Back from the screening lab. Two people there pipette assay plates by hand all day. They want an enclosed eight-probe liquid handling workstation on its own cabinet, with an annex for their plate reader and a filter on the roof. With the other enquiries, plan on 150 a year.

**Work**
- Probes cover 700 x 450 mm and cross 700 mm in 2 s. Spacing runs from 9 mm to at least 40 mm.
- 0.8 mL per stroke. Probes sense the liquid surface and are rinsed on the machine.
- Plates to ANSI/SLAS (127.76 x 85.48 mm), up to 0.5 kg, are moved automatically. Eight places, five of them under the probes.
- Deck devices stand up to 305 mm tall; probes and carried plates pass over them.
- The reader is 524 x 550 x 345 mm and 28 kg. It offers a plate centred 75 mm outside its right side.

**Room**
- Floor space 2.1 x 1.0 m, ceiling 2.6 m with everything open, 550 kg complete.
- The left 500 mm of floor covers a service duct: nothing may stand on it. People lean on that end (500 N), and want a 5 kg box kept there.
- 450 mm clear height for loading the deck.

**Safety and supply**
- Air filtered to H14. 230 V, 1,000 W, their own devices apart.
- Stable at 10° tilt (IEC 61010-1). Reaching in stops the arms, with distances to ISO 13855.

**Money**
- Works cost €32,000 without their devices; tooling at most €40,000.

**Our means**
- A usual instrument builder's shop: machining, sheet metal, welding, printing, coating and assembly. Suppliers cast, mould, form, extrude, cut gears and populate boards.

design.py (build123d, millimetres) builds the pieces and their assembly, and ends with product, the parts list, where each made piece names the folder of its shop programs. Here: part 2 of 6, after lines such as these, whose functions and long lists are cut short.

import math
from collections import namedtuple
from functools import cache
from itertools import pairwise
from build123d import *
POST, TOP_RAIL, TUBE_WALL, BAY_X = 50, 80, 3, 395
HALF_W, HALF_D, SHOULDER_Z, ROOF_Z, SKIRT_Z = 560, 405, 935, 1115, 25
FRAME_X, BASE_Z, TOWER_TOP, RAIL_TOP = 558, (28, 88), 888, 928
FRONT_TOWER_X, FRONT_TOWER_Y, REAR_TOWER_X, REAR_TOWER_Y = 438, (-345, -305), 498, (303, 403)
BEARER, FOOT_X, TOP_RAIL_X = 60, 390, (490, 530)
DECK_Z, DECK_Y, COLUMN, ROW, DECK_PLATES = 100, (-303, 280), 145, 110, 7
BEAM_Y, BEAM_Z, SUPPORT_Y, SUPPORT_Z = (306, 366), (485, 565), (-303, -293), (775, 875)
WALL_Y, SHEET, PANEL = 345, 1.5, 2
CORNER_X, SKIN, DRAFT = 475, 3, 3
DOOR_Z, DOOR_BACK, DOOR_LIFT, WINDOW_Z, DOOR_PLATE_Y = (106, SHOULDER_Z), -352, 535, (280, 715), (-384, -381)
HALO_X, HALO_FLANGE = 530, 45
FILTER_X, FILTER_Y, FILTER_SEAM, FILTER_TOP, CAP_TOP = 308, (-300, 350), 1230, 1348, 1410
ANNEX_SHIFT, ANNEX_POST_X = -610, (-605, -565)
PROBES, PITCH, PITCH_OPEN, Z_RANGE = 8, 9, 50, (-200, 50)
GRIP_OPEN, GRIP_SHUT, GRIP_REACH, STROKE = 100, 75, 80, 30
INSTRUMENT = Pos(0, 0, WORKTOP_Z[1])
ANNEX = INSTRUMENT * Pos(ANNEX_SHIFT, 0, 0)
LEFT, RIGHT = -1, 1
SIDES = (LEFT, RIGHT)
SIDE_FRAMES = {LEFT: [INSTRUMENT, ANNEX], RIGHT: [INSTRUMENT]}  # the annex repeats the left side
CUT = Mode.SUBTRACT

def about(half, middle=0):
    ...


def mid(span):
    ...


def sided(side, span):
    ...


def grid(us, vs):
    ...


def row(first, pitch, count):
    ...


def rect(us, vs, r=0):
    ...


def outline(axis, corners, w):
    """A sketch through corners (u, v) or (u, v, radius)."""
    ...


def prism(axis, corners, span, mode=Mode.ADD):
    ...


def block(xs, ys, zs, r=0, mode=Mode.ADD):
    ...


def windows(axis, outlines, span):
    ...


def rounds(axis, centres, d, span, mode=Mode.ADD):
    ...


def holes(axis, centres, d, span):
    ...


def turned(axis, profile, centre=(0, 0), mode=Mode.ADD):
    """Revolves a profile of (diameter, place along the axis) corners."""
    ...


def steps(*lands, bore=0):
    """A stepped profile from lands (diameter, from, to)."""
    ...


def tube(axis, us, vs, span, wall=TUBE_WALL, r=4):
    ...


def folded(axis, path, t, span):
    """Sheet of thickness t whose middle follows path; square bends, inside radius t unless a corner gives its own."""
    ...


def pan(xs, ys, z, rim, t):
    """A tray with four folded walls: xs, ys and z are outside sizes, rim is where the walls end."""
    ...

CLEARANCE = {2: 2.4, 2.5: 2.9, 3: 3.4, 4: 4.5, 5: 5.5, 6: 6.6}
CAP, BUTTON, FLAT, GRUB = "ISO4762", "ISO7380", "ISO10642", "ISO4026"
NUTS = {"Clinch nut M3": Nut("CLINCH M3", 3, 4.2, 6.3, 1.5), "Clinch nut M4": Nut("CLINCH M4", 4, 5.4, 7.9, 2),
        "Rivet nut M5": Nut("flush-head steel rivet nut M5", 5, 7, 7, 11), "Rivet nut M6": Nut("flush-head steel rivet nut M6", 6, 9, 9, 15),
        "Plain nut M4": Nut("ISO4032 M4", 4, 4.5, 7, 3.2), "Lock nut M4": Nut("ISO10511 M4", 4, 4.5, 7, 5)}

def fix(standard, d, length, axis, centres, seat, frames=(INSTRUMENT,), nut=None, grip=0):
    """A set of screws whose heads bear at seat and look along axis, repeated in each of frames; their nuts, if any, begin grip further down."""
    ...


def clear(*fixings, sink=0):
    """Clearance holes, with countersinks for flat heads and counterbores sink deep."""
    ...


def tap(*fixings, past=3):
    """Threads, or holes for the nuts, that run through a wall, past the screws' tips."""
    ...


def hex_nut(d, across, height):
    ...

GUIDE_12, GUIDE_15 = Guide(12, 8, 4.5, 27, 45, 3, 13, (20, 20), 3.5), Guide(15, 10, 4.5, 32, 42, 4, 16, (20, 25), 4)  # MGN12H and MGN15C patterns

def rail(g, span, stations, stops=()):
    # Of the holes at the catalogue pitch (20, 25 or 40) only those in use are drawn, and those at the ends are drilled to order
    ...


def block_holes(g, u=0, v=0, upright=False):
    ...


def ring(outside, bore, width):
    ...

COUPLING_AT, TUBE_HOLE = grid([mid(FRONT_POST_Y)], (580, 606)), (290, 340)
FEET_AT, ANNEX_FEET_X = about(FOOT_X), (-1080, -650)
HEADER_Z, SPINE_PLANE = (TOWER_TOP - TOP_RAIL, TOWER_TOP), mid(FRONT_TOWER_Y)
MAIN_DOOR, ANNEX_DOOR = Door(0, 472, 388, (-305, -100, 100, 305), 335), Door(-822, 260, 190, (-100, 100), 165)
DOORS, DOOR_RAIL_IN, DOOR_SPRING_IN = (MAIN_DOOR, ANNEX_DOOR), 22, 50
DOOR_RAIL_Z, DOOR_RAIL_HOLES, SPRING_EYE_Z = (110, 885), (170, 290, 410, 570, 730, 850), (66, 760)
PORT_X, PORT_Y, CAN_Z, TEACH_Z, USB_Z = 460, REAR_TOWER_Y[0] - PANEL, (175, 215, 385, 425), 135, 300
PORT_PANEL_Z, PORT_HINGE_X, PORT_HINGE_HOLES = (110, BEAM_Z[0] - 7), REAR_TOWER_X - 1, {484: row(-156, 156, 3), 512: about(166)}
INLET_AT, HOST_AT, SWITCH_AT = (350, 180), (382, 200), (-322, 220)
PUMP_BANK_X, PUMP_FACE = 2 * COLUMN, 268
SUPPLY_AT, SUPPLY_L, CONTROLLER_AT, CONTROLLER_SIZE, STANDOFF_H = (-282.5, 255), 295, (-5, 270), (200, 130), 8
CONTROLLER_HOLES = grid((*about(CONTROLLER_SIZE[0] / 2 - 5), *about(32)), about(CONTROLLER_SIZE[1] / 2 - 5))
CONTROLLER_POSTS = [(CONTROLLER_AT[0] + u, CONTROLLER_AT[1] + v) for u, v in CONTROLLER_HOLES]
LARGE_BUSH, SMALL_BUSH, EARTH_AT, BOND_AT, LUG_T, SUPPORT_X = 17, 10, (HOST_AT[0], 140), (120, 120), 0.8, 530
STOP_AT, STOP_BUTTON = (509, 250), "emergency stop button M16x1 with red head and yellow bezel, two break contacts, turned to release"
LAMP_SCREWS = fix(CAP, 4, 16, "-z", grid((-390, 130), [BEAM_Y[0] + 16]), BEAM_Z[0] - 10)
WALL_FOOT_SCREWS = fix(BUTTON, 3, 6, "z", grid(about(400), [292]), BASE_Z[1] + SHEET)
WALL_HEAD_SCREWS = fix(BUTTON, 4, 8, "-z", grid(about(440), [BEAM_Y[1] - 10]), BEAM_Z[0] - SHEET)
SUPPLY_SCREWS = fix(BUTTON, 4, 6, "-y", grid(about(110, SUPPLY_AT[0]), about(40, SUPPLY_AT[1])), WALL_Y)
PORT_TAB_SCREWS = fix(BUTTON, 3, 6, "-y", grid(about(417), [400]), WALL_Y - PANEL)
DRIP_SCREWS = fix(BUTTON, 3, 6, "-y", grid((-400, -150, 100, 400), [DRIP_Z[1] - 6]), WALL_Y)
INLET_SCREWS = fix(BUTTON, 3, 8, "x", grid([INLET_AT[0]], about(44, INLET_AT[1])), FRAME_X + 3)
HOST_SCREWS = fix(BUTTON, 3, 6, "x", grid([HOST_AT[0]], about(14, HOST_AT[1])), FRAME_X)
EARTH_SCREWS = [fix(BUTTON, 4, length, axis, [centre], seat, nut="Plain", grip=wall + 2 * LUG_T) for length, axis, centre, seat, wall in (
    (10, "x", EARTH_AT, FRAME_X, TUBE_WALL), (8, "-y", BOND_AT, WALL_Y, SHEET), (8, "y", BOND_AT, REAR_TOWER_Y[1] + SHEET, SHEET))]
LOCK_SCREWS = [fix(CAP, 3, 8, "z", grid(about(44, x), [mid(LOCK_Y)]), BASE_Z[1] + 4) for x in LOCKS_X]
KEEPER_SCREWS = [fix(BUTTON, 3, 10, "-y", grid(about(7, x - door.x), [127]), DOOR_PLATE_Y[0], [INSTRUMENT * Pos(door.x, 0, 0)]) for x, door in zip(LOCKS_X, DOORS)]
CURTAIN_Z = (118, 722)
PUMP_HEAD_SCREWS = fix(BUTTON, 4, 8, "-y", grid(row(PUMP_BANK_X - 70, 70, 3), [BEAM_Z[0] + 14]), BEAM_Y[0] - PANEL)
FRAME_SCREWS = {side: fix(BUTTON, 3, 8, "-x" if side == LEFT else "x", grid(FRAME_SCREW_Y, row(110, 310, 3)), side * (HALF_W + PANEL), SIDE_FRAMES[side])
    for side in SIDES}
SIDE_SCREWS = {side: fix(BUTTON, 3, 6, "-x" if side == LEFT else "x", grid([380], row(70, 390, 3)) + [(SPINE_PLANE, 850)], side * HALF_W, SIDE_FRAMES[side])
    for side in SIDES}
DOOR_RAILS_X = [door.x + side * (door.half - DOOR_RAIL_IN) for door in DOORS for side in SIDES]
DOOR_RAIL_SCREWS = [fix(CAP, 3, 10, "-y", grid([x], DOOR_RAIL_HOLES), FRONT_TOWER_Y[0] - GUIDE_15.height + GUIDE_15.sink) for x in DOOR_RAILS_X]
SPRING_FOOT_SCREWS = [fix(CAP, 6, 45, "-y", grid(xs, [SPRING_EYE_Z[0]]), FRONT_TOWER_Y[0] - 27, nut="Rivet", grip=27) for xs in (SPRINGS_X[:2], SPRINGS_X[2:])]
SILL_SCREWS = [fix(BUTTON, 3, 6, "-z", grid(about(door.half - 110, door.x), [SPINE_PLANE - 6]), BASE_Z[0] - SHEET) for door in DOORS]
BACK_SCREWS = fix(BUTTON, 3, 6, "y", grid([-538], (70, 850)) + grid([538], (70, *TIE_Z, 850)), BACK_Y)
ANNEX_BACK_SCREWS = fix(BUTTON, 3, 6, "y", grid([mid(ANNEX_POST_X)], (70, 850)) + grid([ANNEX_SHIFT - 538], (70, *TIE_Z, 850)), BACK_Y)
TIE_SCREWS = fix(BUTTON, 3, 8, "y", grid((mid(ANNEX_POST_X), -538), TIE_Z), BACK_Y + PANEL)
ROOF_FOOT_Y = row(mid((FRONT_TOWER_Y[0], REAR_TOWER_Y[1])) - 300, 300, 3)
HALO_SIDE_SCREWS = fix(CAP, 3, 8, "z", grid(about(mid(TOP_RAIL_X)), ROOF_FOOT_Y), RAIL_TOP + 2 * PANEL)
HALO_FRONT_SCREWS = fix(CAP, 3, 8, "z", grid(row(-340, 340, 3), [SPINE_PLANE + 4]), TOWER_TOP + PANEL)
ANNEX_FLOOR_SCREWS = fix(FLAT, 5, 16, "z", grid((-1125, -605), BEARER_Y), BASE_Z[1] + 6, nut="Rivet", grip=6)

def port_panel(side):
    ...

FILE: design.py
@cache
def make_tray_drain():
    with BuildPart() as p:
        turned("z", steps((6.5, -22, -5), (9, -5, 0), (16, 0, 1), bore=5))
    return p.part


@cache
def make_deck_lamp():
    # Under the X beam
    with BuildPart() as p:
        block((-400, 140), about(9, BEAM_Y[0] + 16), (BEAM_Z[0] - 10, BEAM_Z[0]), 3)
        clear(LAMP_SCREWS)
    return p.part


@cache
def make_rear_wall():
    # Vented wall in front of the electronics bay.
    with BuildPart() as p:
        y, foot, head = WALL_Y + SHEET / 2, BASE_Z[1] + SHEET / 2, BEAM_Z[0] - SHEET / 2
        folded("x", [(DECK_Y[1] + 2, foot), (y, foot), (y, head), (BEAM_Y[1], head)], SHEET, about(REAR_TOWER_X - 3))
        vents = [rect(about(15, x), about(2.5, z), 2) for x, z in grid(row(-340, 38, 4), (158, 168, 338, 348))]
        passages = [rect(about(50, x), (105, 130), 6) for x in (-295, -10)] + [rect(about(18, x), (110, 440), 6) for x in about(PORT_X)]
        windows("y", vents + passages + [rect(about(100, PUMP_BANK_X), (DECK_Z, 474), 6)], about(2, y))
        holes("y", CONTROLLER_POSTS, 4.2, about(2, y))
        clear(WALL_FOOT_SCREWS, WALL_HEAD_SCREWS, SUPPLY_SCREWS, DRIP_SCREWS, EARTH_SCREWS[1])
        tap(PORT_TAB_SCREWS)
    return p.part


@cache
def make_power_supply():
    # Behind the rear wall
    with BuildPart() as p:
        block(about(SUPPLY_L / 2, SUPPLY_AT[0]), (WALL_Y + SHEET, WALL_Y + SHEET + 41), about(63.5, SUPPLY_AT[1]), 1)
        tap(SUPPLY_SCREWS)
    return p.part


@cache
def make_controller_board():
    # Host link, CAN master, stop circuit and lamp outputs
    with BuildPart() as p:
        block(about(CONTROLLER_SIZE[0] / 2), about(CONTROLLER_SIZE[1] / 2), (0, 1.6))
        holes("z", CONTROLLER_HOLES, 3.2, (0, 1.6))
    return p.part


@cache
def make_left_port_panel():
    with BuildPart() as p:
        port_panel(LEFT)
    return p.part


@cache
def make_right_port_panel():
    with BuildPart() as p:
        port_panel(RIGHT)
    return p.part


@cache
def make_port_hinge():
    # Lets a port panel swing out once its tab is unscrewed. Drawn shut, as one piece
    with BuildPart() as p:
        x, y, zs = PORT_HINGE_X, REAR_TOWER_Y[0], about((PORT_PANEL_Z[1] - PORT_PANEL_Z[0]) / 2)
        prism("z", [(x - 21, y), (x - 2, y), (x - 2, PORT_Y - 1), (x + 2, PORT_Y - 1), (x + 2, PORT_Y), (548, PORT_Y), (548, y), (x, y), (x, y + PANEL), (x - 21, y + PANEL)], zs)
        rounds("z", [(x, PORT_Y - 1.5)], 6, zs)
        windows("y", [rect(about(4, x), about(0.4, z)) for z in row(zs[0] + 23, 23, 15)], (PORT_Y - 5, PORT_Y - 0.5))
        for (u, vs), d in zip(PORT_HINGE_HOLES.items(), (3, CLEARANCE[5])):
            holes("y", grid([u], vs), d, about(5, y))
    return p.part


@cache
def make_can_socket():
    # Shell and holes to DE-9.
    with BuildPart() as p:
        prism("y", rect(about(6.25), about(15.4), 1), (0, 6))
        prism("y", [(-4, -8.2, 2), (4, -6.9, 2), (4, 6.9, 2), (-4, 8.2, 2)], (-6, 0))
        prism("y", rect(about(5), about(9), 1), (6, 16))
        holes("y", grid([-1.4], row(-5.5, 2.75, 5)) + grid([1.4], row(-4.125, 2.75, 4)), 1.1, (-6, -1))
        holes("y", grid([0], about(12.5)), 3, (0, 6))
    return p.part


@cache
def make_usb_hub():
    with BuildPart() as p:
        prism("y", rect(about(12), about(65), 2), (0, 30))
        prism("y", rect(about(8.5), about(54.5), 1), (-3, 0))
        windows("y", [rect(about(6.2), about(2.6, z + dz)) for z in row(-46.5, 15.5, 7) for dz in about(3.2)], (-3, 6))
        holes("y", grid([0], about(60)), 3, (0, 7))
    return p.part


@cache
def make_mains_inlet():
    # Opening to IEC 60320 C14
    with BuildPart() as p:
        y, z = INLET_AT
        prism("x", [(y - 16, z - 38), (y, z - 53, 5), (y + 16, z - 38), (y + 16, z + 38), (y, z + 53, 5), (y - 16, z + 38)], (FRAME_X, FRAME_X + 3))
        prism("x", rect(about(13.7, y), about(35.7, z), 2), (FRAME_X - 40, FRAME_X))
        prism("x", rect(about(9, y), (z, z + 30), 1), (FRAME_X + 3, FRAME_X + 6))
        prism("x", rect(about(12, y), (z - 30, z - 13.5), 3), (FRAME_X - 14, FRAME_X + 3), CUT)
        for dy, dz in ((-7, -24), (0, -20), (7, -24)):
            block((FRAME_X - 14, FRAME_X), about(1, y + dy), about(2, z + dz))
        clear(INLET_SCREWS)
    return p.part


@cache
def make_host_socket():
    # Opening to USB type B
    with BuildPart() as p:
        prism("x", rect(about(7, HOST_AT[0]), about(18, HOST_AT[1]), 3), (FRAME_X - 25, FRAME_X - TUBE_WALL))
        prism("x", rect(about(4.2, HOST_AT[0]), about(3.9, HOST_AT[1])), (FRAME_X - 12, FRAME_X), CUT)
        tap(HOST_SCREWS)
    return p.part


@cache
def make_earth_lock_washer():
    # Bites through the coat
    with BuildPart() as p:
        ring(8, 4.3, LUG_T)
    return p.part


@cache
def make_earth_lug():
    with BuildPart() as p:
        ring(8, 4.3, LUG_T)
        block((3, 8), about(2), (0, LUG_T))
        block((7, 13), about(2), (0, 4))
    return p.part


@cache
def make_large_cable_bush():
    with BuildPart() as p:
        turned("z", steps((LARGE_BUSH, -TUBE_WALL, 0), (LARGE_BUSH + 2.5, 0, 1.5), bore=14))
    return p.part


@cache
def make_light_switch():
    # Switches the deck lamp.
    with BuildPart() as p:
        turned("z", steps((13, -24, -8), (16, -8, 0), (19, 0, 2)))
        turned("z", steps((13.1, -5.05, -0.95), (11.1, -0.95, 2)), mode=CUT)
    return p.part


@cache
def make_light_switch_button():
    with BuildPart() as p:
        turned("z", steps((13, -3, -1), (11, -1, 5)))
    return p.part


@cache
def make_stop_button():
    # In the right corner cover. Its stroke is left out
    with BuildPart() as p:
        turned("z", steps((15, -28, -9), (16, -9, 0), (24, 0, 10), (38, 10, 22)))
    return p.part


@cache
def make_stop_button_nut():
    with BuildPart() as p:
        hex_nut(16, 20, 3)
    return p.part


@cache
def make_light_curtain():
    # Sender and receiver, lined up in their slots
    with BuildPart() as p:
        block((FRONT_TOWER_X - 4, FRONT_TOWER_X), about(12), (110, 730))
        block((FRONT_TOWER_X - 20, FRONT_TOWER_X), about(12), (128, 712), 3)
        windows("x", [rect(about(CLEARANCE[3] / 2), about(3, z), CLEARANCE[3] / 2) for z in CURTAIN_Z], about(5, FRONT_TOWER_X))
    return p.part


@cache
def make_deck_camera():
    # Looks down on the deck
    with BuildPart() as p:
        block(about(30), about(12), (-4, 0), 3)
        block(about(17), about(15), (-40, 0), 3)
        rounds("z", [(0, 0)], 16, (-52, -40))
        holes("z", grid(about(24), [0]), CLEARANCE[3], (-4, 0))
    return p.part


# ================================================================ pump bank
PUMP_PITCH, PUMP_H, PUMP_ROWS, SYRINGE_Y, VALVE_Z, TUBE_PASS_Z = 45, 127, (140, 290), -14, 104, 464
PUMP_AT = [(x, z) for z in PUMP_ROWS[::-1] for x in row(PUMP_BANK_X - 1.5 * PUMP_PITCH, PUMP_PITCH, 4)]
PUMPS = [INSTRUMENT * Pos(x, PUMP_FACE + PANEL, z) for x, z in PUMP_AT]
PUMP = "syringe pump, 30 mm stroke, 24 V 1.5 A: stepper motor with encoder, lead screw, valve motor with encoder, 3-port valve, driver"
PUMP_HOLES, PLUNGER_Z, PORT_THREAD = [(-17, 6), (17, PUMP_H - 5)], 46, (6.35, 0.907)  # ports are 1/4-28 UNF
VALVE_D, PORT_ANGLE, FITTING_H, VALVE_COVER_X = 28, 30, 14, 100
VALVE_TURN, VALVE_PORTS = 180 - PORT_ANGLE, {side: Pos(0, SYRINGE_Y, VALVE_Z) * Rot(0, side * PORT_ANGLE, 0) * Pos(0, 0, VALVE_D / 2) for side in SIDES}
PUMP_SCREWS = fix(BUTTON, 3, 6, "-y", [(x + u, z + v) for x, z in PUMP_AT for u, v in PUMP_HOLES], PUMP_FACE)
PUMP_FOOT_SCREWS = fix(CAP, 5, 12, "z", grid(about(2.5 * COLUMN / 4, PUMP_BANK_X), [2.25 * ROW]), DECK_Z + PANEL)
VALVE_COVER_SCREWS = fix(BUTTON, 3, 6, "-y", grid(about(VALVE_COVER_X + 8, PUMP_BANK_X), [z + VALVE_Z - 22 for z in PUMP_ROWS]), PUMP_FACE - SHEET)


@cache
def make_pump_housing():
    # Stands on the deck and hangs on the X beam.
    with BuildPart() as p:
        face, top, xs = PUMP_FACE + PANEL / 2, 445, about(117, PUMP_BANK_X)
        back = BEAM_Y[0] - PANEL / 2
        folded("x", [(238, DECK_Z + PANEL / 2), (face, DECK_Z + PANEL / 2), (face, top), (back, top), (back, BEAM_Z[0] + 26)], PANEL,
            (xs[0] + 1.5 * PANEL, xs[1] - 1.5 * PANEL))
        folded("z", [(xs[0], WALL_Y - 2), (xs[0], face), (xs[1], face), (xs[1], WALL_Y - 2)], PANEL, (DECK_Z + 8, top - 7))
        windows("y", [[(x - 15, z + 10, 2), (x + 15, z + 10, 2), (x + 15, z + VALVE_Z + 15, 14), (x - 15, z + VALVE_Z + 15, 14)] for x, z in PUMP_AT], about(2, face))
        windows("y", [rect(about(30, PUMP_BANK_X), (114, 130), 6)], about(2, face))
        windows("y", [rect(about(25, PUMP_BANK_X), about(9, TUBE_PASS_Z), 6)], about(2, back))
        clear(PUMP_SCREWS, PUMP_FOOT_SCREWS, PUMP_HEAD_SCREWS)
        tap(VALVE_COVER_SCREWS)
    return p.part


@cache
def make_valve_cover():
    # Hides the fittings of one row of pumps; an arch goes round each valve.
    with BuildPart() as p:
        face, front, z = PUMP_FACE - SHEET / 2, PUMP_FACE - 24 + SHEET / 2, PUMP_ROWS[0] + VALVE_Z
        half = [(VALVE_COVER_X, front), (VALVE_COVER_X, face), (VALVE_COVER_X + 13, face)]
        folded("z", [(PUMP_BANK_X - x, y) for x, y in half[::-1]] + [(PUMP_BANK_X + x, y) for x, y in half], SHEET, (z, z + 46))
        for x, _ in VALVE_COVER_SCREWS.centres[::2]:
            prism("y", [(x - 5, z), (x - 5, z - 28, 3), (x + 5, z - 28, 3), (x + 5, z)], about(SHEET / 2, face))
        holes("y", [(x, z) for x, _ in PUMP_AT[:4]], VALVE_D + 2, about(2, front))
        clear(VALVE_COVER_SCREWS)
    return p.part


@cache
def make_pump():
    # Drive and valve body; the lowest port takes the syringe, the two upper ports the tubes' fittings.
    with BuildPart() as p:
        block(about(22), (0, 110), (0, PUMP_H))
        rounds("y", [(0, VALVE_Z)], VALVE_D, (-24, 0))
        block(about(6), (-21, -7), (VALVE_Z - 16, VALVE_Z))
        holes("y", [(0, VALVE_Z)], 10.1, (-24, 6))
        holes("y", [(0, VALVE_Z)], 14.1, (5.95, 12.05))
        holes("z", [(0, SYRINGE_Y)], PORT_THREAD[0], (VALVE_Z - 16, VALVE_Z - 10))
        holes("z", [(0, SYRINGE_Y)], 1.5, (VALVE_Z - 16, VALVE_Z))
        with Locations(*VALVE_PORTS.values()):
            Hole(PORT_THREAD[0] / 2, 6)
            Hole(0.75, 10)
        block(about(5.05), (0, 6), (PLUNGER_Z - 5 - STROKE, PLUNGER_Z + 5), mode=CUT)
        block(about(9.05), (5.95, 16.05), (PLUNGER_Z - 5 - STROKE, PLUNGER_Z + 25), mode=CUT)
        holes("y", PUMP_HOLES, 3, (0, 7))
    return p.part


@cache
def make_pump_carriage():
    # Moves the plunger
    with BuildPart() as p:
        block(about(9), (6, 16), (PLUNGER_Z - 5, PLUNGER_Z + 25))
        block(about(5), (SYRINGE_Y + 3, 6), about(5, PLUNGER_Z))
        holes("y", [(0, PLUNGER_Z)], 3, (SYRINGE_Y, 0))
    return p.part


@cache
def make_valve_plug():
    # Its elbow joins the syringe to the tip, or after its turn to the supply
    with BuildPart() as p:
        turned("y", steps((22, -26, -24.05), (10, -24.05, 6), (14, 6, 12)))
        holes("y", [(0, 0)], 2, about(1, SYRINGE_Y))
        holes("z", [(0, SYRINGE_Y)], 1.5, (-6, 0))
        with Locations(Pos(0, 0, -VALVE_Z) * VALVE_PORTS[RIGHT]):
            Hole(0.75, VALVE_D / 2)
    return p.part


@cache
def make_tube_fitting():
    with BuildPart() as p:
        turned("z", steps((PORT_THREAD[0], -5.5, 2), (9.5, 2, FITTING_H), bore=3.2))
    return p.part


@cache
def make_syringe_barrel():
    with BuildPart() as p:
        turned("z", [(6.52, -36.5), (10, -36.5), (10, 0), (PORT_THREAD[0], 0), (PORT_THREAD[0], 5.5), (1.5, 5.5), (1.5, -1), (6.52, -1)])
    return p.part


@cache
def make_syringe_plunger():
    with BuildPart() as p:
        block(about(4), about(3), about(4))
        turned("z", steps((3.5, 4, 36.5), (6.48, 36.5, 40.8)))
        holes("y", [(0, 0)], CLEARANCE[3], about(3))
    return p.part


@cache
def make_plunger_thumbscrew():
    with BuildPart() as p:
        turned("y", steps((12, -7.5, -5), (6, -5, 0), (3, 0, 12)))
    return p.part


# ================================================================ deck
# The two leftmost positioners store labware for the gripper; the probes work on the other three.
PLATE, NEST_Z, NEST_FLOOR, NEST_PLAY = (127.76, 85.48, 14.35), (242, 253), 247, 0.3  # ANSI/SLAS 1 microplate
GUIDE_SLOPE, GUIDE_ANGLE = 4, 30
POSITIONER_AT = [(-2.25 * COLUMN, ROW / 2), (-1.25 * COLUMN, ROW / 2), (-3 * COLUMN, -1.5 * ROW), (COLUMN, ROW / 2), (COLUMN, -1.5 * ROW)]
POSITIONERS = [INSTRUMENT * Pos(x, y, 0) for x, y in POSITIONER_AT]
NESTS = [place * Pos(0, y, NEST_FLOOR) for place in POSITIONERS for y in about(ROW / 2)]
PLATE_NESTS, TIP_BOX_NEST = (0, 1, 2, 3, 4, 5, 6, 8, 9), 7
STAND_SCREWS = fix(FLAT, 5, 16, "z", [(-COLUMN / 8, -0.75 * ROW), (COLUMN / 8, 0.75 * ROW)], DECK_Z + 5, POSITIONERS)
NEST_SCREWS = fix(FLAT, 4, 16, "z", grid(about(52), [0]), NEST_Z[1], POSITIONERS)
WASH_X, WASH_Y, WASH_TOP, WASH_HALF, WELL_FLOOR = 2.875 * COLUMN, -0.625 * ROW, 280, 48, 236
DRAIN_X, DRAIN_Z = WASH_X + 6.5, 228
WASH_SCREWS = fix(CAP, 5, 25, "z", grid([WASH_X], about(0.625 * ROW, WASH_Y)), DECK_Z + 15)


@cache
def make_positioner_stand():
    # An extrusion with two flared legs.
    with BuildPart() as p:
        top = NEST_Z[0]
        half = [(46, DECK_Z, 1), (46, DECK_Z + 5, 1), (37, DECK_Z + 5, 4), (37, top - 6, 16), (62, top - 6, 1), (62, top, 1), (32, top, 8), (32, DECK_Z + 5, 4)]
        prism("y", half + [(-x, z, r) for x, z, r in half[::-1]], about(ROW - 12))
        clear(STAND_SCREWS)
        tap(NEST_SCREWS)
    return p.part


@cache
def make_positioner_nest():
    # Two places to the ANSI/SLAS 1 footprint. Sloped guides lead a plate in; its corners, and the middle of its long sides, stay free.
    with BuildPart() as p:
        half_x, half_y, knee, top = 70, ROW - 3, NEST_Z[1] - GUIDE_SLOPE, NEST_Z[1]
        end, flank, back = PLATE[0] / 2 + NEST_PLAY, PLATE[1] / 2 + NEST_PLAY, GUIDE_SLOPE * math.tan(math.radians(GUIDE_ANGLE))
        face = lambda u, away: [(u, NEST_FLOOR), (u, knee), (u + away * back, top)]
        block(about(half_x), about(half_y), (NEST_Z[0], NEST_FLOOR), 5)
        for side in SIDES:
            xs = sided(side, (38, 60))
            prism("x", face(ROW / 2 - flank, -1) + face(flank - ROW / 2, 1)[::-1], xs)
            for hand in SIDES:
                prism("x", face(hand * (ROW / 2 + flank), hand) + [(hand * half_y, top), (hand * half_y, NEST_FLOOR)], xs)
                prism("y", face(side * end, side) + [(side * half_x, top), (side * half_x, NEST_FLOOR)], about(28, hand * ROW / 2))
        windows("z", [rect(about(50), about(30, y), 8) for y in about(ROW / 2)], NEST_Z)
        clear(NEST_SCREWS)
    return p.part


@cache
def make_microplate():
    # ANSI/SLAS footprint and well pitch.
    with BuildPart() as p:
        block(about(PLATE[0] / 2), about(PLATE[1] / 2), (0, 2.5), 3.2)
        block(about(PLATE[0] / 2 - 1.5), about(PLATE[1] / 2 - 1.5), (2.5, PLATE[2]), 2)
        windows("z", [rect(about(3.8, x), about(3.8, y)) for x, y in grid(row(-5.5 * PITCH, PITCH, 12), row(-3.5 * PITCH, PITCH, 8))], (3.5, PLATE[2]))
    return p.part


@cache
def make_tip_box():
    with BuildPart() as p:
        block(about(PLATE[0] / 2), about(PLATE[1] / 2), (0, 4), 3.2)
        block(about(60), about(40), (4, 62), 4)
        block(about(62), about(42), (62, 85), 5)
    return p.part


@cache
def make_wash_station():
    # The tips empty into the trough, then flush in eight blind wells: the liquid rises round them and spills over the ledge into the trough
    with BuildPart() as p:
        half = [(80, DECK_Z), (80, WASH_SCREWS.seat, 1), (WASH_HALF, WASH_SCREWS.seat, 6), (WASH_HALF, WASH_TOP, 3)]
        prism("x", [(WASH_Y + c[0], *c[1:]) for c in half] + [(WASH_Y - c[0], *c[1:]) for c in half[::-1]], about(15, WASH_X))
        block(about(12, WASH_X), about(40, WASH_Y), (WASH_TOP - 6, WASH_TOP), 4.5, CUT)
        block(about(5.5, DRAIN_X), about(40, WASH_Y), (WASH_TOP - 20, WASH_TOP), 4.5, CUT)
        holes("z", grid([WASH_X - 6], row(WASH_Y - (PROBES - 1) * PITCH / 2, PITCH, PROBES)), 4, (WELL_FLOOR, WASH_TOP))
        holes("z", [(DRAIN_X, WASH_Y + 28)], 8, (DRAIN_Z, WASH_TOP))
        holes("y", [(DRAIN_X, DRAIN_Z)], 9, (WASH_Y + 22, WASH_Y + WASH_HALF))
        holes("z", WASH_SCREWS.centres, 8.2, (DECK_Z, WASH_SCREWS.seat))
    return p.part


@cache
def make_wash_station_sleeve():
    # Takes the screw's preload off the plastic
    with BuildPart() as p:
        ring(8, CLEARANCE[5], WASH_SCREWS.seat - DECK_Z)
    return p.part


@cache
def make_drain_barb():
    # Its barbs stand 0.04 proud of the hole that they grip
    with BuildPart() as p:
        turned("z", steps((8.4, -12, -10), (9.08, -10, 0), (12, 0, 3), (6.5, 3, 20), bore=5))
    return p.part


@cache
def make_thermal_cycler():
    # Another maker's unit, drawn without its own leads
    with BuildPart() as p:
        prism("x", [(-75, 0), (80, 0), (80, 305, 20), (-40, 305, 30), (-75, 255, 20)], about(187))
        fillet(p.edges().filter_by(lambda e: abs(e.center().X) > 186 and e.center().Z > 1), 12)
        block(about(170), (-76, -70), (215, 222), mode=CUT)
    return p.part


@cache
def make_tube_rack_scanner():
    # Another maker's unit, drawn without its own leads
    with BuildPart() as p:
        prism("x", [(-230, 0), (140, 0), (140, 265, 12), (-10, 265, 20), (-50, 205, 15), (-190, 205, 25), (-230, 160, 20)], about(80))
        fillet(p.edges().filter_by(lambda e: abs(e.center().X) > 79 and e.center().Z > 1), 8)
    return p.part


@cache
def make_shaker():
    # Another maker's unit, drawn without its own leads
    with BuildPart() as p:
        prism("y", [(-60, 0), (60, 0), (60, 130, 15), (15, 190, 20), (-60, 190, 20)], about(70))
        fillet(p.edges().filter_by(lambda e: abs(e.center().Y) > 69 and e.center().Z > 1), 8)
    return p.part


@cache
def make_tip_waste_box():
    with BuildPart() as p:
        block(about(65), about(85), (0, 170), 12)
        block(about(62), about(82), (3, 170), 9, CUT)
    return p.part


# ================================================================ covers
LEAN = math.tan(math.radians(DRAFT))
SIDE_OPENING = (-300, 285)
PANE_SCREW_AT = grid(about(230, mid(SIDE_OPENING)), (121, 775))
SIDE_PANE_SCREWS = [fix(BUTTON, 4, 12, axis, PANE_SCREW_AT, side * (HALF_W + PANEL), [place], "Lock", PANEL + 4)
    for axis, side, place in (("x", RIGHT, INSTRUMENT), ("-x", LEFT, ANNEX))]
FRAME_PLACES = [place * Pos(-2 * HALF_W - PANEL, 0, 0) for place in SIDE_FRAMES[LEFT]]


def cushion(xs, back, bottom, radii, wall, trim):
    """A formed cover's body, wall in from its outside: flat front, rolled-over top, drafted sides with edges of radii. The forming tool runs on by trim."""
    back, bottom, inset = back + trim, bottom - trim, wall - LEAN * trim
    front, top, lean = wall - HALF_D, SHOULDER_Z - inset, LEAN * (back + HALF_D - wall)
    left, right = xs[0] + inset, xs[1] - inset
    with BuildPart() as p:
        prism("x", [(front, bottom), (back, bottom), (back, top), (front, top - lean, 45 - wall)], xs)
        prism("z", [(left, back), (left + lean, front), (right - lean, front), (right, back)], (bottom, top), Mode.INTERSECT)
        for side, r in zip(SIDES, radii):
            face = p.faces().sort_by(Axis.X)[0 if side == LEFT else -1]
            fillet([e for e in face.edges() if e.center().Y < back - 1 and e.center().Z > bottom + 1], r - wall)
    return p.part


@cache
def corner_body(side, wall, trim=0):
    """The corner cover's body; a facet runs down its outer edge and ends in a step."""
    def facet(z, depth):
        reach_in = depth + wall * math.sqrt(2)
        return outline("z", [(side * (HALF_W - 17 - reach_in - 10), -HALF_D - 10), (side * (HALF_W + 10), -HALF_D - 10),
            (side * (HALF_W + 10), -HALF_D + 17 + reach_in + 10)], z)
    with BuildPart() as p:
        add(cushion(sided(side, (CORNER_X, HALF_W)), FRONT_TOWER_Y[0] - 0.5, SKIRT_Z, (8, 24)[::side], wall, trim))
        loft([facet(345 - wall / 3, -4), facet(360 - wall / 3, 14), facet(SHOULDER_Z, 1)], ruled=True, mode=CUT)
    return p.part


def corner_cover(side):
    add(corner_body(side, 0))
    add(corner_body(side, SKIN), mode=CUT)


def side_panel(side):
    x = side * (HALF_W - PANEL / 2)
    folded("y", [(x, SKIRT_Z), (x, RAIL_TOP + PANEL / 2, 26), (side * (TOP_RAIL_X[0] + 2), RAIL_TOP + PANEL / 2)], PANEL, (FRONT_TOWER_Y[0] + PANEL + 1, REAR_TOWER_Y[1]))
    windows("x", [[(SIDE_OPENING[0], 0), (SIDE_OPENING[1], 0), (SIDE_OPENING[1], 787, 30), (SIDE_OPENING[0], 787, 30)]], about(2, x))
    clear(FRAME_SCREWS[side], SIDE_SCREWS[side], HALO_SIDE_SCREWS)


def sill(door, fixing):
    y, low, high = SHEET / 2 - HALF_D, BASE_Z[0] - SHEET / 2, DECK_Z + 1
    folded("x", [(SPINE_PLANE + 3, low), (y, low), (y, high), (FRONT_TOWER_Y[0] - 1, high)], SHEET, about(door.half, door.x))
    windows("z", [rect(about(12, door.x + side * (door.half - DOOR_SPRING_IN)), (-376, -330), 6) for side in SIDES], about(2, high))
    clear(fixing)


def back_cover(xs):
    y, low = REAR_TOWER_Y[1] + SHEET / 2, BASE_Z[0] + SHEET / 2
    prism("y", rect(xs, (BASE_Z[0] + 8, RAIL_TOP), 3), about(SHEET / 2, y))
    return y, low


@cache
def make_left_corner_cover():
    with BuildPart() as p:
        corner_cover(LEFT)
    return p.part


@cache
def make_right_corner_cover():
    with BuildPart() as p:
        corner_cover(RIGHT)
        holes("y", [STOP_AT], 16.3, about(5, -HALF_D))
    return p.part


@cache
def make_cover_boss():
    # Solvent-bonded into the corner cover
    with BuildPart() as p:
        turned("z", steps((24, SKIN - HALF_D - FRONT_TOWER_Y[0], 0)))
        holes("z", [(0, 0)], 5, (-13, 0))
        holes("z", [(0, 0)], 4.2, (-16, 0))
    return p.part


@cache
def make_left_side_panel():
    with BuildPart() as p:
        side_panel(LEFT)
    return p.part


@cache
def make_right_side_panel():
    with BuildPart() as p:
        side_panel(RIGHT)
        windows("x", [rect((329, 396), about(62, INLET_AT[1]), 6)], about(3, HALF_W))  # round the mains inlet
        holes("x", [SWITCH_AT], 16.5, about(3, HALF_W))
    return p.part


def window_frame():
    span = (HALF_W, HALF_W + PANEL)
    prism("x", [(-336, 40, 4), (326, 40, 4), (326, 815, 55), (-336, 815, 55)], span)
    windows("x", [[(-282, 130, 10), (267, 130, 10), (267, 765, 25), (-282, 765, 25)]], span)
    clear(FRAME_SCREWS[RIGHT])
    tap(SIDE_PANE_SCREWS[0])


@cache
def make_window_frame():
    # Carries the side pane.
    with BuildPart() as p:
        window_frame()
    return p.part


@cache
def make_right_window_frame():
    # The deck lamp's switch passes through it.
    with BuildPart() as p:
        window_frame()
        holes("x", [SWITCH_AT], 16.5, about(3, HALF_W))
    return p.part


@cache
def make_side_pane():
    with BuildPart() as p:
        front, rear = SIDE_OPENING[0] + 2, SIDE_OPENING[1] - 2
        prism("x", [(front, 110, 4), (rear, 110, 4), (rear, 785, 28), (front, 785, 28)], (HALF_W - 4, HALF_W))
        holes("x", PANE_SCREW_AT, 5.5, (HALF_W - 4, HALF_W))
    return p.part


@cache
def make_sill():
    with BuildPart() as p:
        sill(MAIN_DOOR, SILL_SCREWS[0])
    return p.part


@cache
def make_back_cover():
    # Its bottom flange closes the electronics bay
    with BuildPart() as p:
        y, low = back_cover(about(FRAME_X - 2))
        folded("x", [(y, 100), (y, low), (REAR_TOWER_Y[0] + 2, low)], SHEET, about(REAR_TOWER_X - 4))
        windows("y", [rect(about(25, x), about(2.5, z), 2) for x, z in grid(row(-380, 62, 5), (*row(130, 12, 4), *row(400, 12, 4)))], about(2, y))
        windows("z", [rect(about(22, TUBE_HOLE[0]), about(18, TUBE_HOLE[1] + 10), 10)], about(2, low))
        clear(BACK_SCREWS, TIE_SCREWS, EARTH_SCREWS[2])
    return p.part


# ================================================================ doors
DOOR_FRAMES = [INSTRUMENT * Pos(door.x, 0, 0) for door in DOORS]
DOOR_BLOCK_Z, RECESS, DOOR_SCREW_Z, SPRING_Y = (135, 325), 9, (168, 752), -363
SLIDES = [INSTRUMENT * Pos(x, 0, 0) for x in DOOR_RAILS_X]
SLIDE_SCREWS = fix(CAP, 3, 20, "-y", [c for z in DOOR_BLOCK_Z for c in block_holes(GUIDE_15, 0, z, True)], DOOR_PLATE_Y[1] + 3.5, SLIDES)
DOOR_PLATE_SCREWS, SPRING_HEAD_SCREWS, DOOR_PANE_SCREWS, SKIN_SCREWS = zip(*[(
    fix(BUTTON, 4, 12, "-y", grid(about(door.half - DOOR_RAIL_IN), (185, 275)), DOOR_PLATE_Y[0], [place]),
    fix(BUTTON, 5, 12, "-y", grid(about(door.half - DOOR_SPRING_IN), [SPRING_EYE_Z[1]]), DOOR_PLATE_Y[0], [place]),
    fix(BUTTON, 4, 8, "y", grid(about(door.window - 60), (WINDOW_Z[0] - 19, WINDOW_Z[1] + 19)), DOOR_PLATE_Y[1] + 3, [place], "Clinch", 6),
    fix(BUTTON, 4, 20, "-y", grid(door.screws, DOOR_SCREW_Z), RECESS - HALF_D, [place], "Clinch", SKIN + RECESS + 3)) for door, place in zip(DOORS, DOOR_FRAMES)])
GAS_SPRING = "friction gas spring 18/8, 535 mm stroke, stops in any position"


@cache
def door_body(door, wall, trim=0):
    """The door's body: two steps sink to the window, and a long scoop below them is the handle."""
    def sink(half, zs, r, level):
        grow, y = wall * 0.42, level * RECESS + wall - HALF_D
        out = grow + RECESS
        mouth = outline("y", rect(about(half + out), (zs[0] - out, zs[1] + out), r + out), y - RECESS)
        extrude(mouth if mouth.normal_at().Y > 0 else -mouth, RECESS, taper=45, mode=CUT)
        rim = lambda w: [e for e in p.edges().filter_by_position(Axis.Y, w - 0.01,
            w + 0.01) if abs(e.center().X) < half + out + 1 and zs[0] - out - 1 < e.center().Z < zs[1] + out + 1]
        fillet(rim(y - RECESS), 13 - wall)
        fillet(rim(y), 5 + wall)
    with BuildPart() as p:
        add(cushion(about(door.half), DOOR_BACK, DOOR_Z[0], (12, 12), wall, trim))
        sink(door.window + 40, (WINDOW_Z[0] - 42, WINDOW_Z[1] + 52), 10, 1)
        sink(door.window + 8, (WINDOW_Z[0] - 10, WINDOW_Z[1] + 10), 8, 2)
        sink(door.handle - RECESS, about(12, DOOR_SCREW_Z[0]), 11.5, 1)
    return p.part


def door_window(door, more=0):
    return rect(about(door.window + more), (WINDOW_Z[0] - more, WINDOW_Z[1] + more), 8)


def door_skin(k):
    add(door_body(DOORS[k], 0))
    add(door_body(DOORS[k], SKIN), mode=CUT)
    windows("y", [door_window(DOORS[k])], (-HALF_D, DOOR_BACK))
    holes("y", SKIN_SCREWS[k].centres, 5.5, (-HALF_D, DOOR_BACK))


def door_plate(k):
    prism("y", rect(about(DOORS[k].half - 9), (DOOR_Z[0] + 5, 785), 5), DOOR_PLATE_Y)
    windows("y", [door_window(DOORS[k], 2)], DOOR_PLATE_Y)
    clear(DOOR_PLATE_SCREWS[k], SPRING_HEAD_SCREWS[k], KEEPER_SCREWS[k])
    tap(DOOR_PANE_SCREWS[k], SKIN_SCREWS[k])


def door_pane(k):
    span = (DOOR_PLATE_Y[1], DOOR_PLATE_Y[1] + 3)
    prism("y", door_window(DOORS[k], 28), span)
    holes("y", DOOR_PANE_SCREWS[k].centres, 5.5, span)


@cache
def make_door_skin():
    with BuildPart() as p:
        door_skin(0)
    return p.part


@cache
def make_annex_door_skin():
    with BuildPart() as p:
        door_skin(1)
    return p.part


@cache
def make_door_plate():
    # Stiffens the skin
    with BuildPart() as p:
        door_plate(0)
    return p.part


@cache
def make_annex_door_plate():
    # Stiffens the skin
    with BuildPart() as p:
        door_plate(1)
    return p.part


@cache
def make_door_pane():
    with BuildPart() as p:
        door_pane(0)
    return p.part


@cache
def make_annex_door_pane():
    with BuildPart() as p:
        door_pane(1)
    return p.part


@cache
def make_skin_spacer():
    with BuildPart() as p:
        ring(10, 4.5, RECESS)
    return p.part


@cache
def make_door_slide_bar():
    # Joins the door to its two carriage blocks
    with BuildPart() as p:
        prism("y", rect(about(16), (DOOR_BLOCK_Z[0] - 21, DOOR_BLOCK_Z[1] + 21), 2), (DOOR_PLATE_Y[1], FRONT_TOWER_Y[0] - GUIDE_15.top))
        clear(SLIDE_SCREWS, sink=4)
        holes("y", grid([0], (185, 275)), 4, (DOOR_PLATE_Y[1], DOOR_PLATE_Y[1] + 11))
        holes("y", grid([0], (185, 275)), 3.3, (DOOR_PLATE_Y[1], DOOR_PLATE_Y[1] + 13))
    return p.part


@cache
def make_door_rail():
    with BuildPart() as p:
        rail(GUIDE_15, DOOR_RAIL_Z, DOOR_RAIL_HOLES)
    return p.part


@cache
def make_gas_spring_cylinder():
    # Balances the door and ends its travel
    with BuildPart() as p:
        rounds("y", [(0, SPRING_EYE_Z[0])], 16, (-9, FRONT_TOWER_Y[0] - SPRING_Y))
        turned("z", steps((9, SPRING_EYE_Z[0] + 4, 86), (18, 86, 130 + DOOR_LIFT)))
        turned("z", steps((15.1, 100, 110 + DOOR_LIFT), (8.1, 110 + DOOR_LIFT, 131 + DOOR_LIFT)), mode=CUT)
        holes("y", [(0, SPRING_EYE_Z[0])], CLEARANCE[6], about(20))
    return p.part


@cache
def make_gas_spring_rod():
    with BuildPart() as p:
        turned("z", steps((15, 100, 110), (8, 110, SPRING_EYE_Z[1] - 4)))
        rounds("y", [(0, SPRING_EYE_Z[1])], 14, (DOOR_PLATE_Y[1] - SPRING_Y, 7))
        holes("y", [(0, SPRING_EYE_Z[1])], 5, (DOOR_PLATE_Y[1] - SPRING_Y, -6))
    return p.part


# ================================================================ roof frame and filter unit
HALO_Y, HALO_TOP = (FRONT_TOWER_Y[0], REAR_TOWER_Y[1]), ROOF_Z - PANEL / 2
HALO_INNER_Y = (HALO_Y[0] + HALO_FLANGE, HALO_Y[1] - HALO_FLANGE)
HALO_WINDOW, HALO_SIDE_WINDOW, ROOF_BAR_X = ((-408, 408), (935, 1058)), (about(290), (962, 1062)), 295
FRONT_PANE, SIDE_PANE = (rect((us[0] - 12, us[1] + 12), (zs[0] - 12, zs[1] + 12), 6) for us, zs in (HALO_WINDOW, HALO_SIDE_WINDOW))
TAPE, GLAZING_TAPE = 1, "double-sided acrylic foam glazing tape 12 x 1"
FILTER_MID, FAN_H, CELL_X, CELL_TOP, CLAMP_T = mid(FILTER_Y), 70, 275, ROOF_Z + PANEL + 70, 3
RIM_T, RIM_Z, LIGHT_T, LIGHT_Z = 5, (ROOF_Z - 32, ROOF_Z), 3, (ROOF_Z - 22, ROOF_Z - 6)
FRONT_LIGHT_LEAD, SIDE_LIGHT_LEAD, FAN_LEAD = (495, mid(LIGHT_Z)), (mid(HALO_Y), mid(LIGHT_Z)), (0, FILTER_Y[1] - 16)
FRONT_RIM, SIDE_RIMS = INSTRUMENT * Pos(0, HALO_Y[0], 0), [INSTRUMENT * Pos(side * HALO_X, mid(HALO_Y), 0) * Rot(0, 0, side * 90) for side in SIDES]

ROOF_PANE_SCREWS = fix(BUTTON, 4, 8, "z", grid(about(505), about(250, mid(HALO_Y))) + grid(about(380), (HALO_Y[0] + 24, HALO_Y[1] - 24)), ROOF_Z + 4,
    nut="Clinch", grip=4 + PANEL)
FILTER_SCREWS = fix(CAP, 5, 16, "z", grid(about(ROOF_BAR_X), about(260, FILTER_MID)), ROOF_Z + PANEL + CLAMP_T, nut="Rivet", grip=PANEL + CLAMP_T)
HOOD_SCREWS = [fix(BUTTON, 4, 6, axis, grid(about(230, FILTER_MID), [FILTER_SEAM + 10]), side * (FILTER_X + PANEL), nut="Clinch", grip=2 * PANEL)
    for axis, side in (("-x", LEFT), ("x", RIGHT))]
FAN_SCREWS = fix(BUTTON, 4, 8, "z", grid(about(100), about(100, FILTER_MID)), FILTER_TOP)
CAP_POSTS = grid(about(232), about(245, FILTER_MID))
CAP_POST_SCREWS = fix(BUTTON, 4, 8, "-z", CAP_POSTS, FILTER_TOP - PANEL)
CAP_SCREWS = fix(BUTTON, 4, 8, "z", CAP_POSTS, CAP_TOP)


@cache
def make_halo_front():
    with BuildPart() as p:
        y, foot = HALO_Y[0] + PANEL / 2, TOWER_TOP + PANEL / 2
        folded("x", [(y, 1000), (y, HALO_TOP), (HALO_INNER_Y[0], HALO_TOP)], PANEL, about(HALO_X))
        folded("x", [(FRONT_TOWER_Y[1] - 4, foot), (y, foot), (y, 1000)], PANEL, about(FRONT_TOWER_X))
        prism("y", rect(about(HALO_X), (TOWER_TOP + 8, 1000)), about(PANEL / 2, y))
        windows("y", [rect(*HALO_WINDOW, 14)], about(2, y))
        holes("y", [FRONT_LIGHT_LEAD], SMALL_BUSH, about(2, y))
        clear(HALO_FRONT_SCREWS)
        holes("z", HALO_FRONT_SCREWS.centres, 7, about(2, HALO_TOP))  # for the driver
        tap(ROOF_PANE_SCREWS)
    return p.part


@cache
def make_halo_rear():
    with BuildPart() as p:
        y = HALO_Y[1] - PANEL / 2
        folded("x", [(y, RAIL_TOP + PANEL), (y, HALO_TOP), (HALO_INNER_Y[1], HALO_TOP)], PANEL, about(HALO_X))
        tap(ROOF_PANE_SCREWS)
    return p.part


@cache
def make_halo_side():
    # The same piece serves both sides.
    with BuildPart() as p:
        x, foot, ys = HALO_X - PANEL / 2, RAIL_TOP + 1.5 * PANEL, (HALO_Y[0] + PANEL, HALO_Y[1] - PANEL)
        folded("y", [(x, 1000), (x, HALO_TOP), (HALO_X - HALO_FLANGE, HALO_TOP)], PANEL, HALO_INNER_Y)
        folded("y", [(TOP_RAIL_X[0] + 6, foot), (x, foot), (x, 1000)], PANEL, (ys[0] + 1, ys[1]))
        prism("x", rect(ys, (RAIL_TOP + 12, ROOF_Z - 4 * PANEL)), about(PANEL / 2, x))
        windows("x", [rect(about(HALO_SIDE_WINDOW[0][1], mid(HALO_Y)), HALO_SIDE_WINDOW[1], 14)], about(2, x))
        holes("x", [SIDE_LIGHT_LEAD], SMALL_BUSH, about(2, x))
        clear(HALO_SIDE_SCREWS)
        holes("z", HALO_SIDE_SCREWS.centres, 7, about(2, HALO_TOP))  # for the driver
        tap(ROOF_PANE_SCREWS)
    return p.part


def rim(half, lead_x):
    """An extrusion round the top of the roof frame, with a groove for the status light."""
    floor, (low, high) = LIGHT_T - RIM_T, RIM_Z
    prism("x", [(0, low), (floor, low), (-RIM_T, low + 5), (-RIM_T, LIGHT_Z[0]), (floor, LIGHT_Z[0]), (floor, LIGHT_Z[1]), (-RIM_T, LIGHT_Z[1]), (-RIM_T, high, 1), (0, high)],
        about(half))
    holes("y", [(lead_x, mid(LIGHT_Z))], 7.5, (-RIM_T, 0))


@cache
def make_front_rim():
    with BuildPart() as p:
        rim(HALO_X + RIM_T, FRONT_LIGHT_LEAD[0])
    return p.part


@cache
def make_side_rim():
    with BuildPart() as p:
        rim((HALO_Y[1] - HALO_Y[0]) / 2, 0)
    return p.part


@cache
def make_roof_bar():
    # Carries the filter unit.
    with BuildPart() as p:
        tube("y", about(30, ROOF_BAR_X), (ROOF_Z - 25, ROOF_Z), HALO_INNER_Y, 3, 0)
        tap(FILTER_SCREWS)
    return p.part


@cache
def make_halo_front_pane():
    with BuildPart() as p:
        prism("y", FRONT_PANE, (HALO_Y[0] + PANEL + TAPE, HALO_Y[0] + PANEL + TAPE + 3))
    return p.part


@cache
def make_front_glazing_tape():
    with BuildPart() as p:
        span = (HALO_Y[0] + PANEL, HALO_Y[0] + PANEL + TAPE)
        prism("y", FRONT_PANE, span)
        windows("y", [rect(*HALO_WINDOW, 14)], span)
    return p.part


@cache
def make_halo_side_pane():
    with BuildPart() as p:
        prism("x", SIDE_PANE, about(1.5))
    return p.part


@cache
def make_side_glazing_tape():
    with BuildPart() as p:
        prism("x", SIDE_PANE, about(TAPE / 2))
        windows("x", [rect(*HALO_SIDE_WINDOW, 14)], about(TAPE / 2))
    return p.part


@cache
def make_roof_pane():
    with BuildPart() as p:
        block((FILTER_X + 5, HALO_X - 10), (HALO_Y[0] + 10, HALO_Y[1] - 10), (ROOF_Z, ROOF_Z + 4), 5)
        holes("z", ROOF_PANE_SCREWS.centres, 5.5, (ROOF_Z, ROOF_Z + 4))
    return p.part


@cache
def make_front_status_light():
    with BuildPart() as p:
        block(about(HALO_X - 15), (-RIM_T, LIGHT_T - RIM_T), about(7.5, mid(LIGHT_Z)))
    return p.part


@cache
def make_side_status_light():
    with BuildPart() as p:
        block(about(360), (-RIM_T, LIGHT_T - RIM_T), about(7.5, mid(LIGHT_Z)))
    return p.part


@cache
def make_filter_housing():
    # The filter cell sits on the rim round its outlet. Its corners, and the hood's corners and lap, are sealed with silicone
    with BuildPart() as p:
        pan(about(FILTER_X), FILTER_Y, ROOF_Z, FILTER_SEAM + 20, PANEL)
        block(about(255), about(275, FILTER_MID), about(3, ROOF_Z), 15, CUT)
        holes("z", [FAN_LEAD], 12.3, about(3, ROOF_Z))  # for the fan's lead
        clear(FILTER_SCREWS)
        tap(*HOOD_SCREWS)
    return p.part


@cache
def make_hepa_filter():
    # Drawn as clamped, with its foam gasket squeezed from 6 to 4
    with BuildPart() as p:
        block(about(CELL_X), about(295, FILTER_MID), (ROOF_Z + PANEL, CELL_TOP))
        windows("z", [rect(about(4, x), about(270, FILTER_MID)) for x in row(-240, 20, 25)], (ROOF_Z + 20, ROOF_Z + 80))
    return p.part


@cache
def make_filter_clamp():
    # Draws the cell down on its gasket
    with BuildPart() as p:
        web, foot, head = CELL_X + 1.5 * CLAMP_T, ROOF_Z + PANEL + CLAMP_T / 2, CELL_TOP + CLAMP_T / 2
        folded("y", [(FILTER_X - 2 * PANEL, foot), (web, foot), (web, head), (CELL_X - 18, head)], CLAMP_T, about(280, FILTER_MID))
        clear(FILTER_SCREWS)
    return p.part


@cache
def make_fan_lead_gland():
    # No air passes the filter here
    with BuildPart() as p:
        turned("z", steps((12, -8, 0), (17, 0, 3.5), (12, 3.5, 5.5), (16.7, 5.5, 22), bore=3.2))
    return p.part


@cache
def make_gland_nut():
    with BuildPart() as p:
        hex_nut(12, 18, 6)
    return p.part


@cache
def make_fan_hood():
    # Laps over the filter housing.
    with BuildPart() as p:
        pan(about(FILTER_X + PANEL), (FILTER_Y[0] - PANEL - 0.5, FILTER_Y[1] + PANEL + 0.5), FILTER_TOP, FILTER_SEAM, PANEL)
        holes("z", [(0, FILTER_MID)], 160, about(3, FILTER_TOP))  # fan inlet
        clear(*HOOD_SCREWS, FAN_SCREWS, CAP_POST_SCREWS)
    return p.part


@cache
def make_filter_fan():
    # Blows down through the filter cell
    with BuildPart() as p:
        top, centre = FILTER_TOP - PANEL, (0, FILTER_MID)
        block(about(112), about(112, FILTER_MID), (top - 8, top), 10)
        turned("z", steps((215, top - FAN_H, top - 8)), centre)
        turned("z", steps((155, top - FAN_H + 8, top), bore=70), centre, CUT)
        windows("x", [rect(about(12, FILTER_MID + y), (top - FAN_H + 10, top - 14)) for y in row(-60, 30, 5)], about(120))
        tap(FAN_SCREWS)
    return p.part


@cache
def make_cap_post():
    with BuildPart() as p:
        turned("z", [(0, 10), (4, 10), (4, 0), (9, 0), (9, 60), (4, 60), (4, 50), (0, 50)])
    return p.part


@cache
def make_prefilter():
    # Lies under the grille.
    with BuildPart() as p:
        block(about(220), about(230, FILTER_MID), (FILTER_TOP + 3, FILTER_TOP + 23), 5)
        tube("z", about(220), about(230, FILTER_MID), (FILTER_TOP, FILTER_TOP + 3), 20, 5)
    return p.part


@cache
def make_prefilter_cap():
    # Four rows of intake slots.
    with BuildPart() as p:
        pan(about(254), about(268, FILTER_MID), CAP_TOP, FILTER_TOP + 0.5, PANEL)
        windows("z", [rect(about(27, x), about(17, y), 6) for x, y in grid(row(-150, 100, 4), row(FILTER_MID - 182, 52, 8))], about(3, CAP_TOP))
        clear(CAP_SCREWS)
    return p.part


# ================================================================ annex
ANNEX_X = (ANNEX_SHIFT - FRAME_X, ANNEX_POST_X[1])
ANNEX_GAP = (ANNEX_SHIFT - FRONT_TOWER_X, ANNEX_POST_X[0])
ANNEX_RAIL_X = (ANNEX_SHIFT - mid(TOP_RAIL_X), mid(ANNEX_POST_X))
ANNEX_ROOF_SCREWS = fix(BUTTON, 3, 10, "z", grid(ANNEX_RAIL_X, ROOF_FOOT_Y), RAIL_TOP + PANEL + 4)


@cache
def make_annex_front_post():
    with BuildPart() as p:
        tube("z", ANNEX_POST_X, FRONT_TOWER_Y, (BASE_Z[0], TOWER_TOP))
        tap(DOOR_RAIL_SCREWS[3])
    return p.part


@cache
def make_annex_rear_post():
    with BuildPart() as p:
        tube("z", ANNEX_POST_X, REAR_TOWER_Y, (BASE_Z[0], TOWER_TOP))
        tap(ANNEX_BACK_SCREWS, TIE_SCREWS)
    return p.part


@cache
def make_annex_bearer():
    # Under the annex floor
    with BuildPart() as p:
        tube("x", about(BEARER / 2), BASE_Z, ANNEX_X)
        holes("z", grid({x for x, _ in ANNEX_FLOOR_SCREWS.centres}, [0]), NUTS[ANNEX_FLOOR_SCREWS.nut].hole, about(5, BASE_Z[1]))
        holes("z", grid(ANNEX_FEET_X, [0]), 12, about(5, BASE_Z[0]))
    return p.part


@cache
def make_annex_sill_tube():
    # Behind the sill
    with BuildPart() as p:
        tube("x", FRONT_TOWER_Y, BASE_Z, ANNEX_GAP)
        tap(SPRING_FOOT_SCREWS[1], SILL_SCREWS[1], LOCK_SCREWS[1])
    return p.part


@cache
def make_annex_header():
    # Behind the door's top
    with BuildPart() as p:
        tube("x", FRONT_TOWER_Y, HEADER_Z, ANNEX_GAP)
    return p.part


@cache
def make_annex_top_rail():
    with BuildPart() as p:
        tube("x", about(10), (TOWER_TOP, RAIL_TOP), (ANNEX_SHIFT - TOP_RAIL_X[0], ANNEX_POST_X[0]), 2)
    return p.part


@cache
def make_annex_floor():
    with BuildPart() as p:
        block((ANNEX_X[0] + 15, ANNEX_X[1] - 6), (FRONT_TOWER_Y[1] + 2, REAR_TOWER_Y[0] - 2), (BASE_Z[1], BASE_Z[1] + 6), 5)
        clear(ANNEX_FLOOR_SCREWS)
    return p.part


@cache
def make_annex_sill():
    with BuildPart() as p:
        sill(ANNEX_DOOR, SILL_SCREWS[1])
    return p.part


@cache
def make_annex_back_cover():
    with BuildPart() as p:
        y, _ = back_cover((ANNEX_X[0] + 2, ANNEX_X[1] - 2))
        windows("y", [rect(about(30, ANNEX_DOOR.x), (110, 150), 10)], about(2, y))  # for the reader's leads
        clear(ANNEX_BACK_SCREWS, TIE_SCREWS)
    return p.part


@cache
def make_annex_roof_strip():
    # Levels the roof pane with the side panel's flange
    with BuildPart() as p:
        block(about(16, ANNEX_RAIL_X[1]), (FRONT_TOWER_Y[0] + 5, REAR_TOWER_Y[1] - 2), (RAIL_TOP, RAIL_TOP + PANEL), 2)
        clear(ANNEX_ROOF_SCREWS)
    return p.part


@cache
def make_annex_roof_pane():
    with BuildPart() as p:
        block((ANNEX_RAIL_X[0] - 12, ANNEX_RAIL_X[1] + 14), (FRONT_TOWER_Y[0] + 5, REAR_TOWER_Y[1] - 2), (RAIL_TOP + PANEL, RAIL_TOP + PANEL + 4), 5)
        holes("z", ANNEX_ROOF_SCREWS.centres, 4.2, about(10, RAIL_TOP))
    return p.part
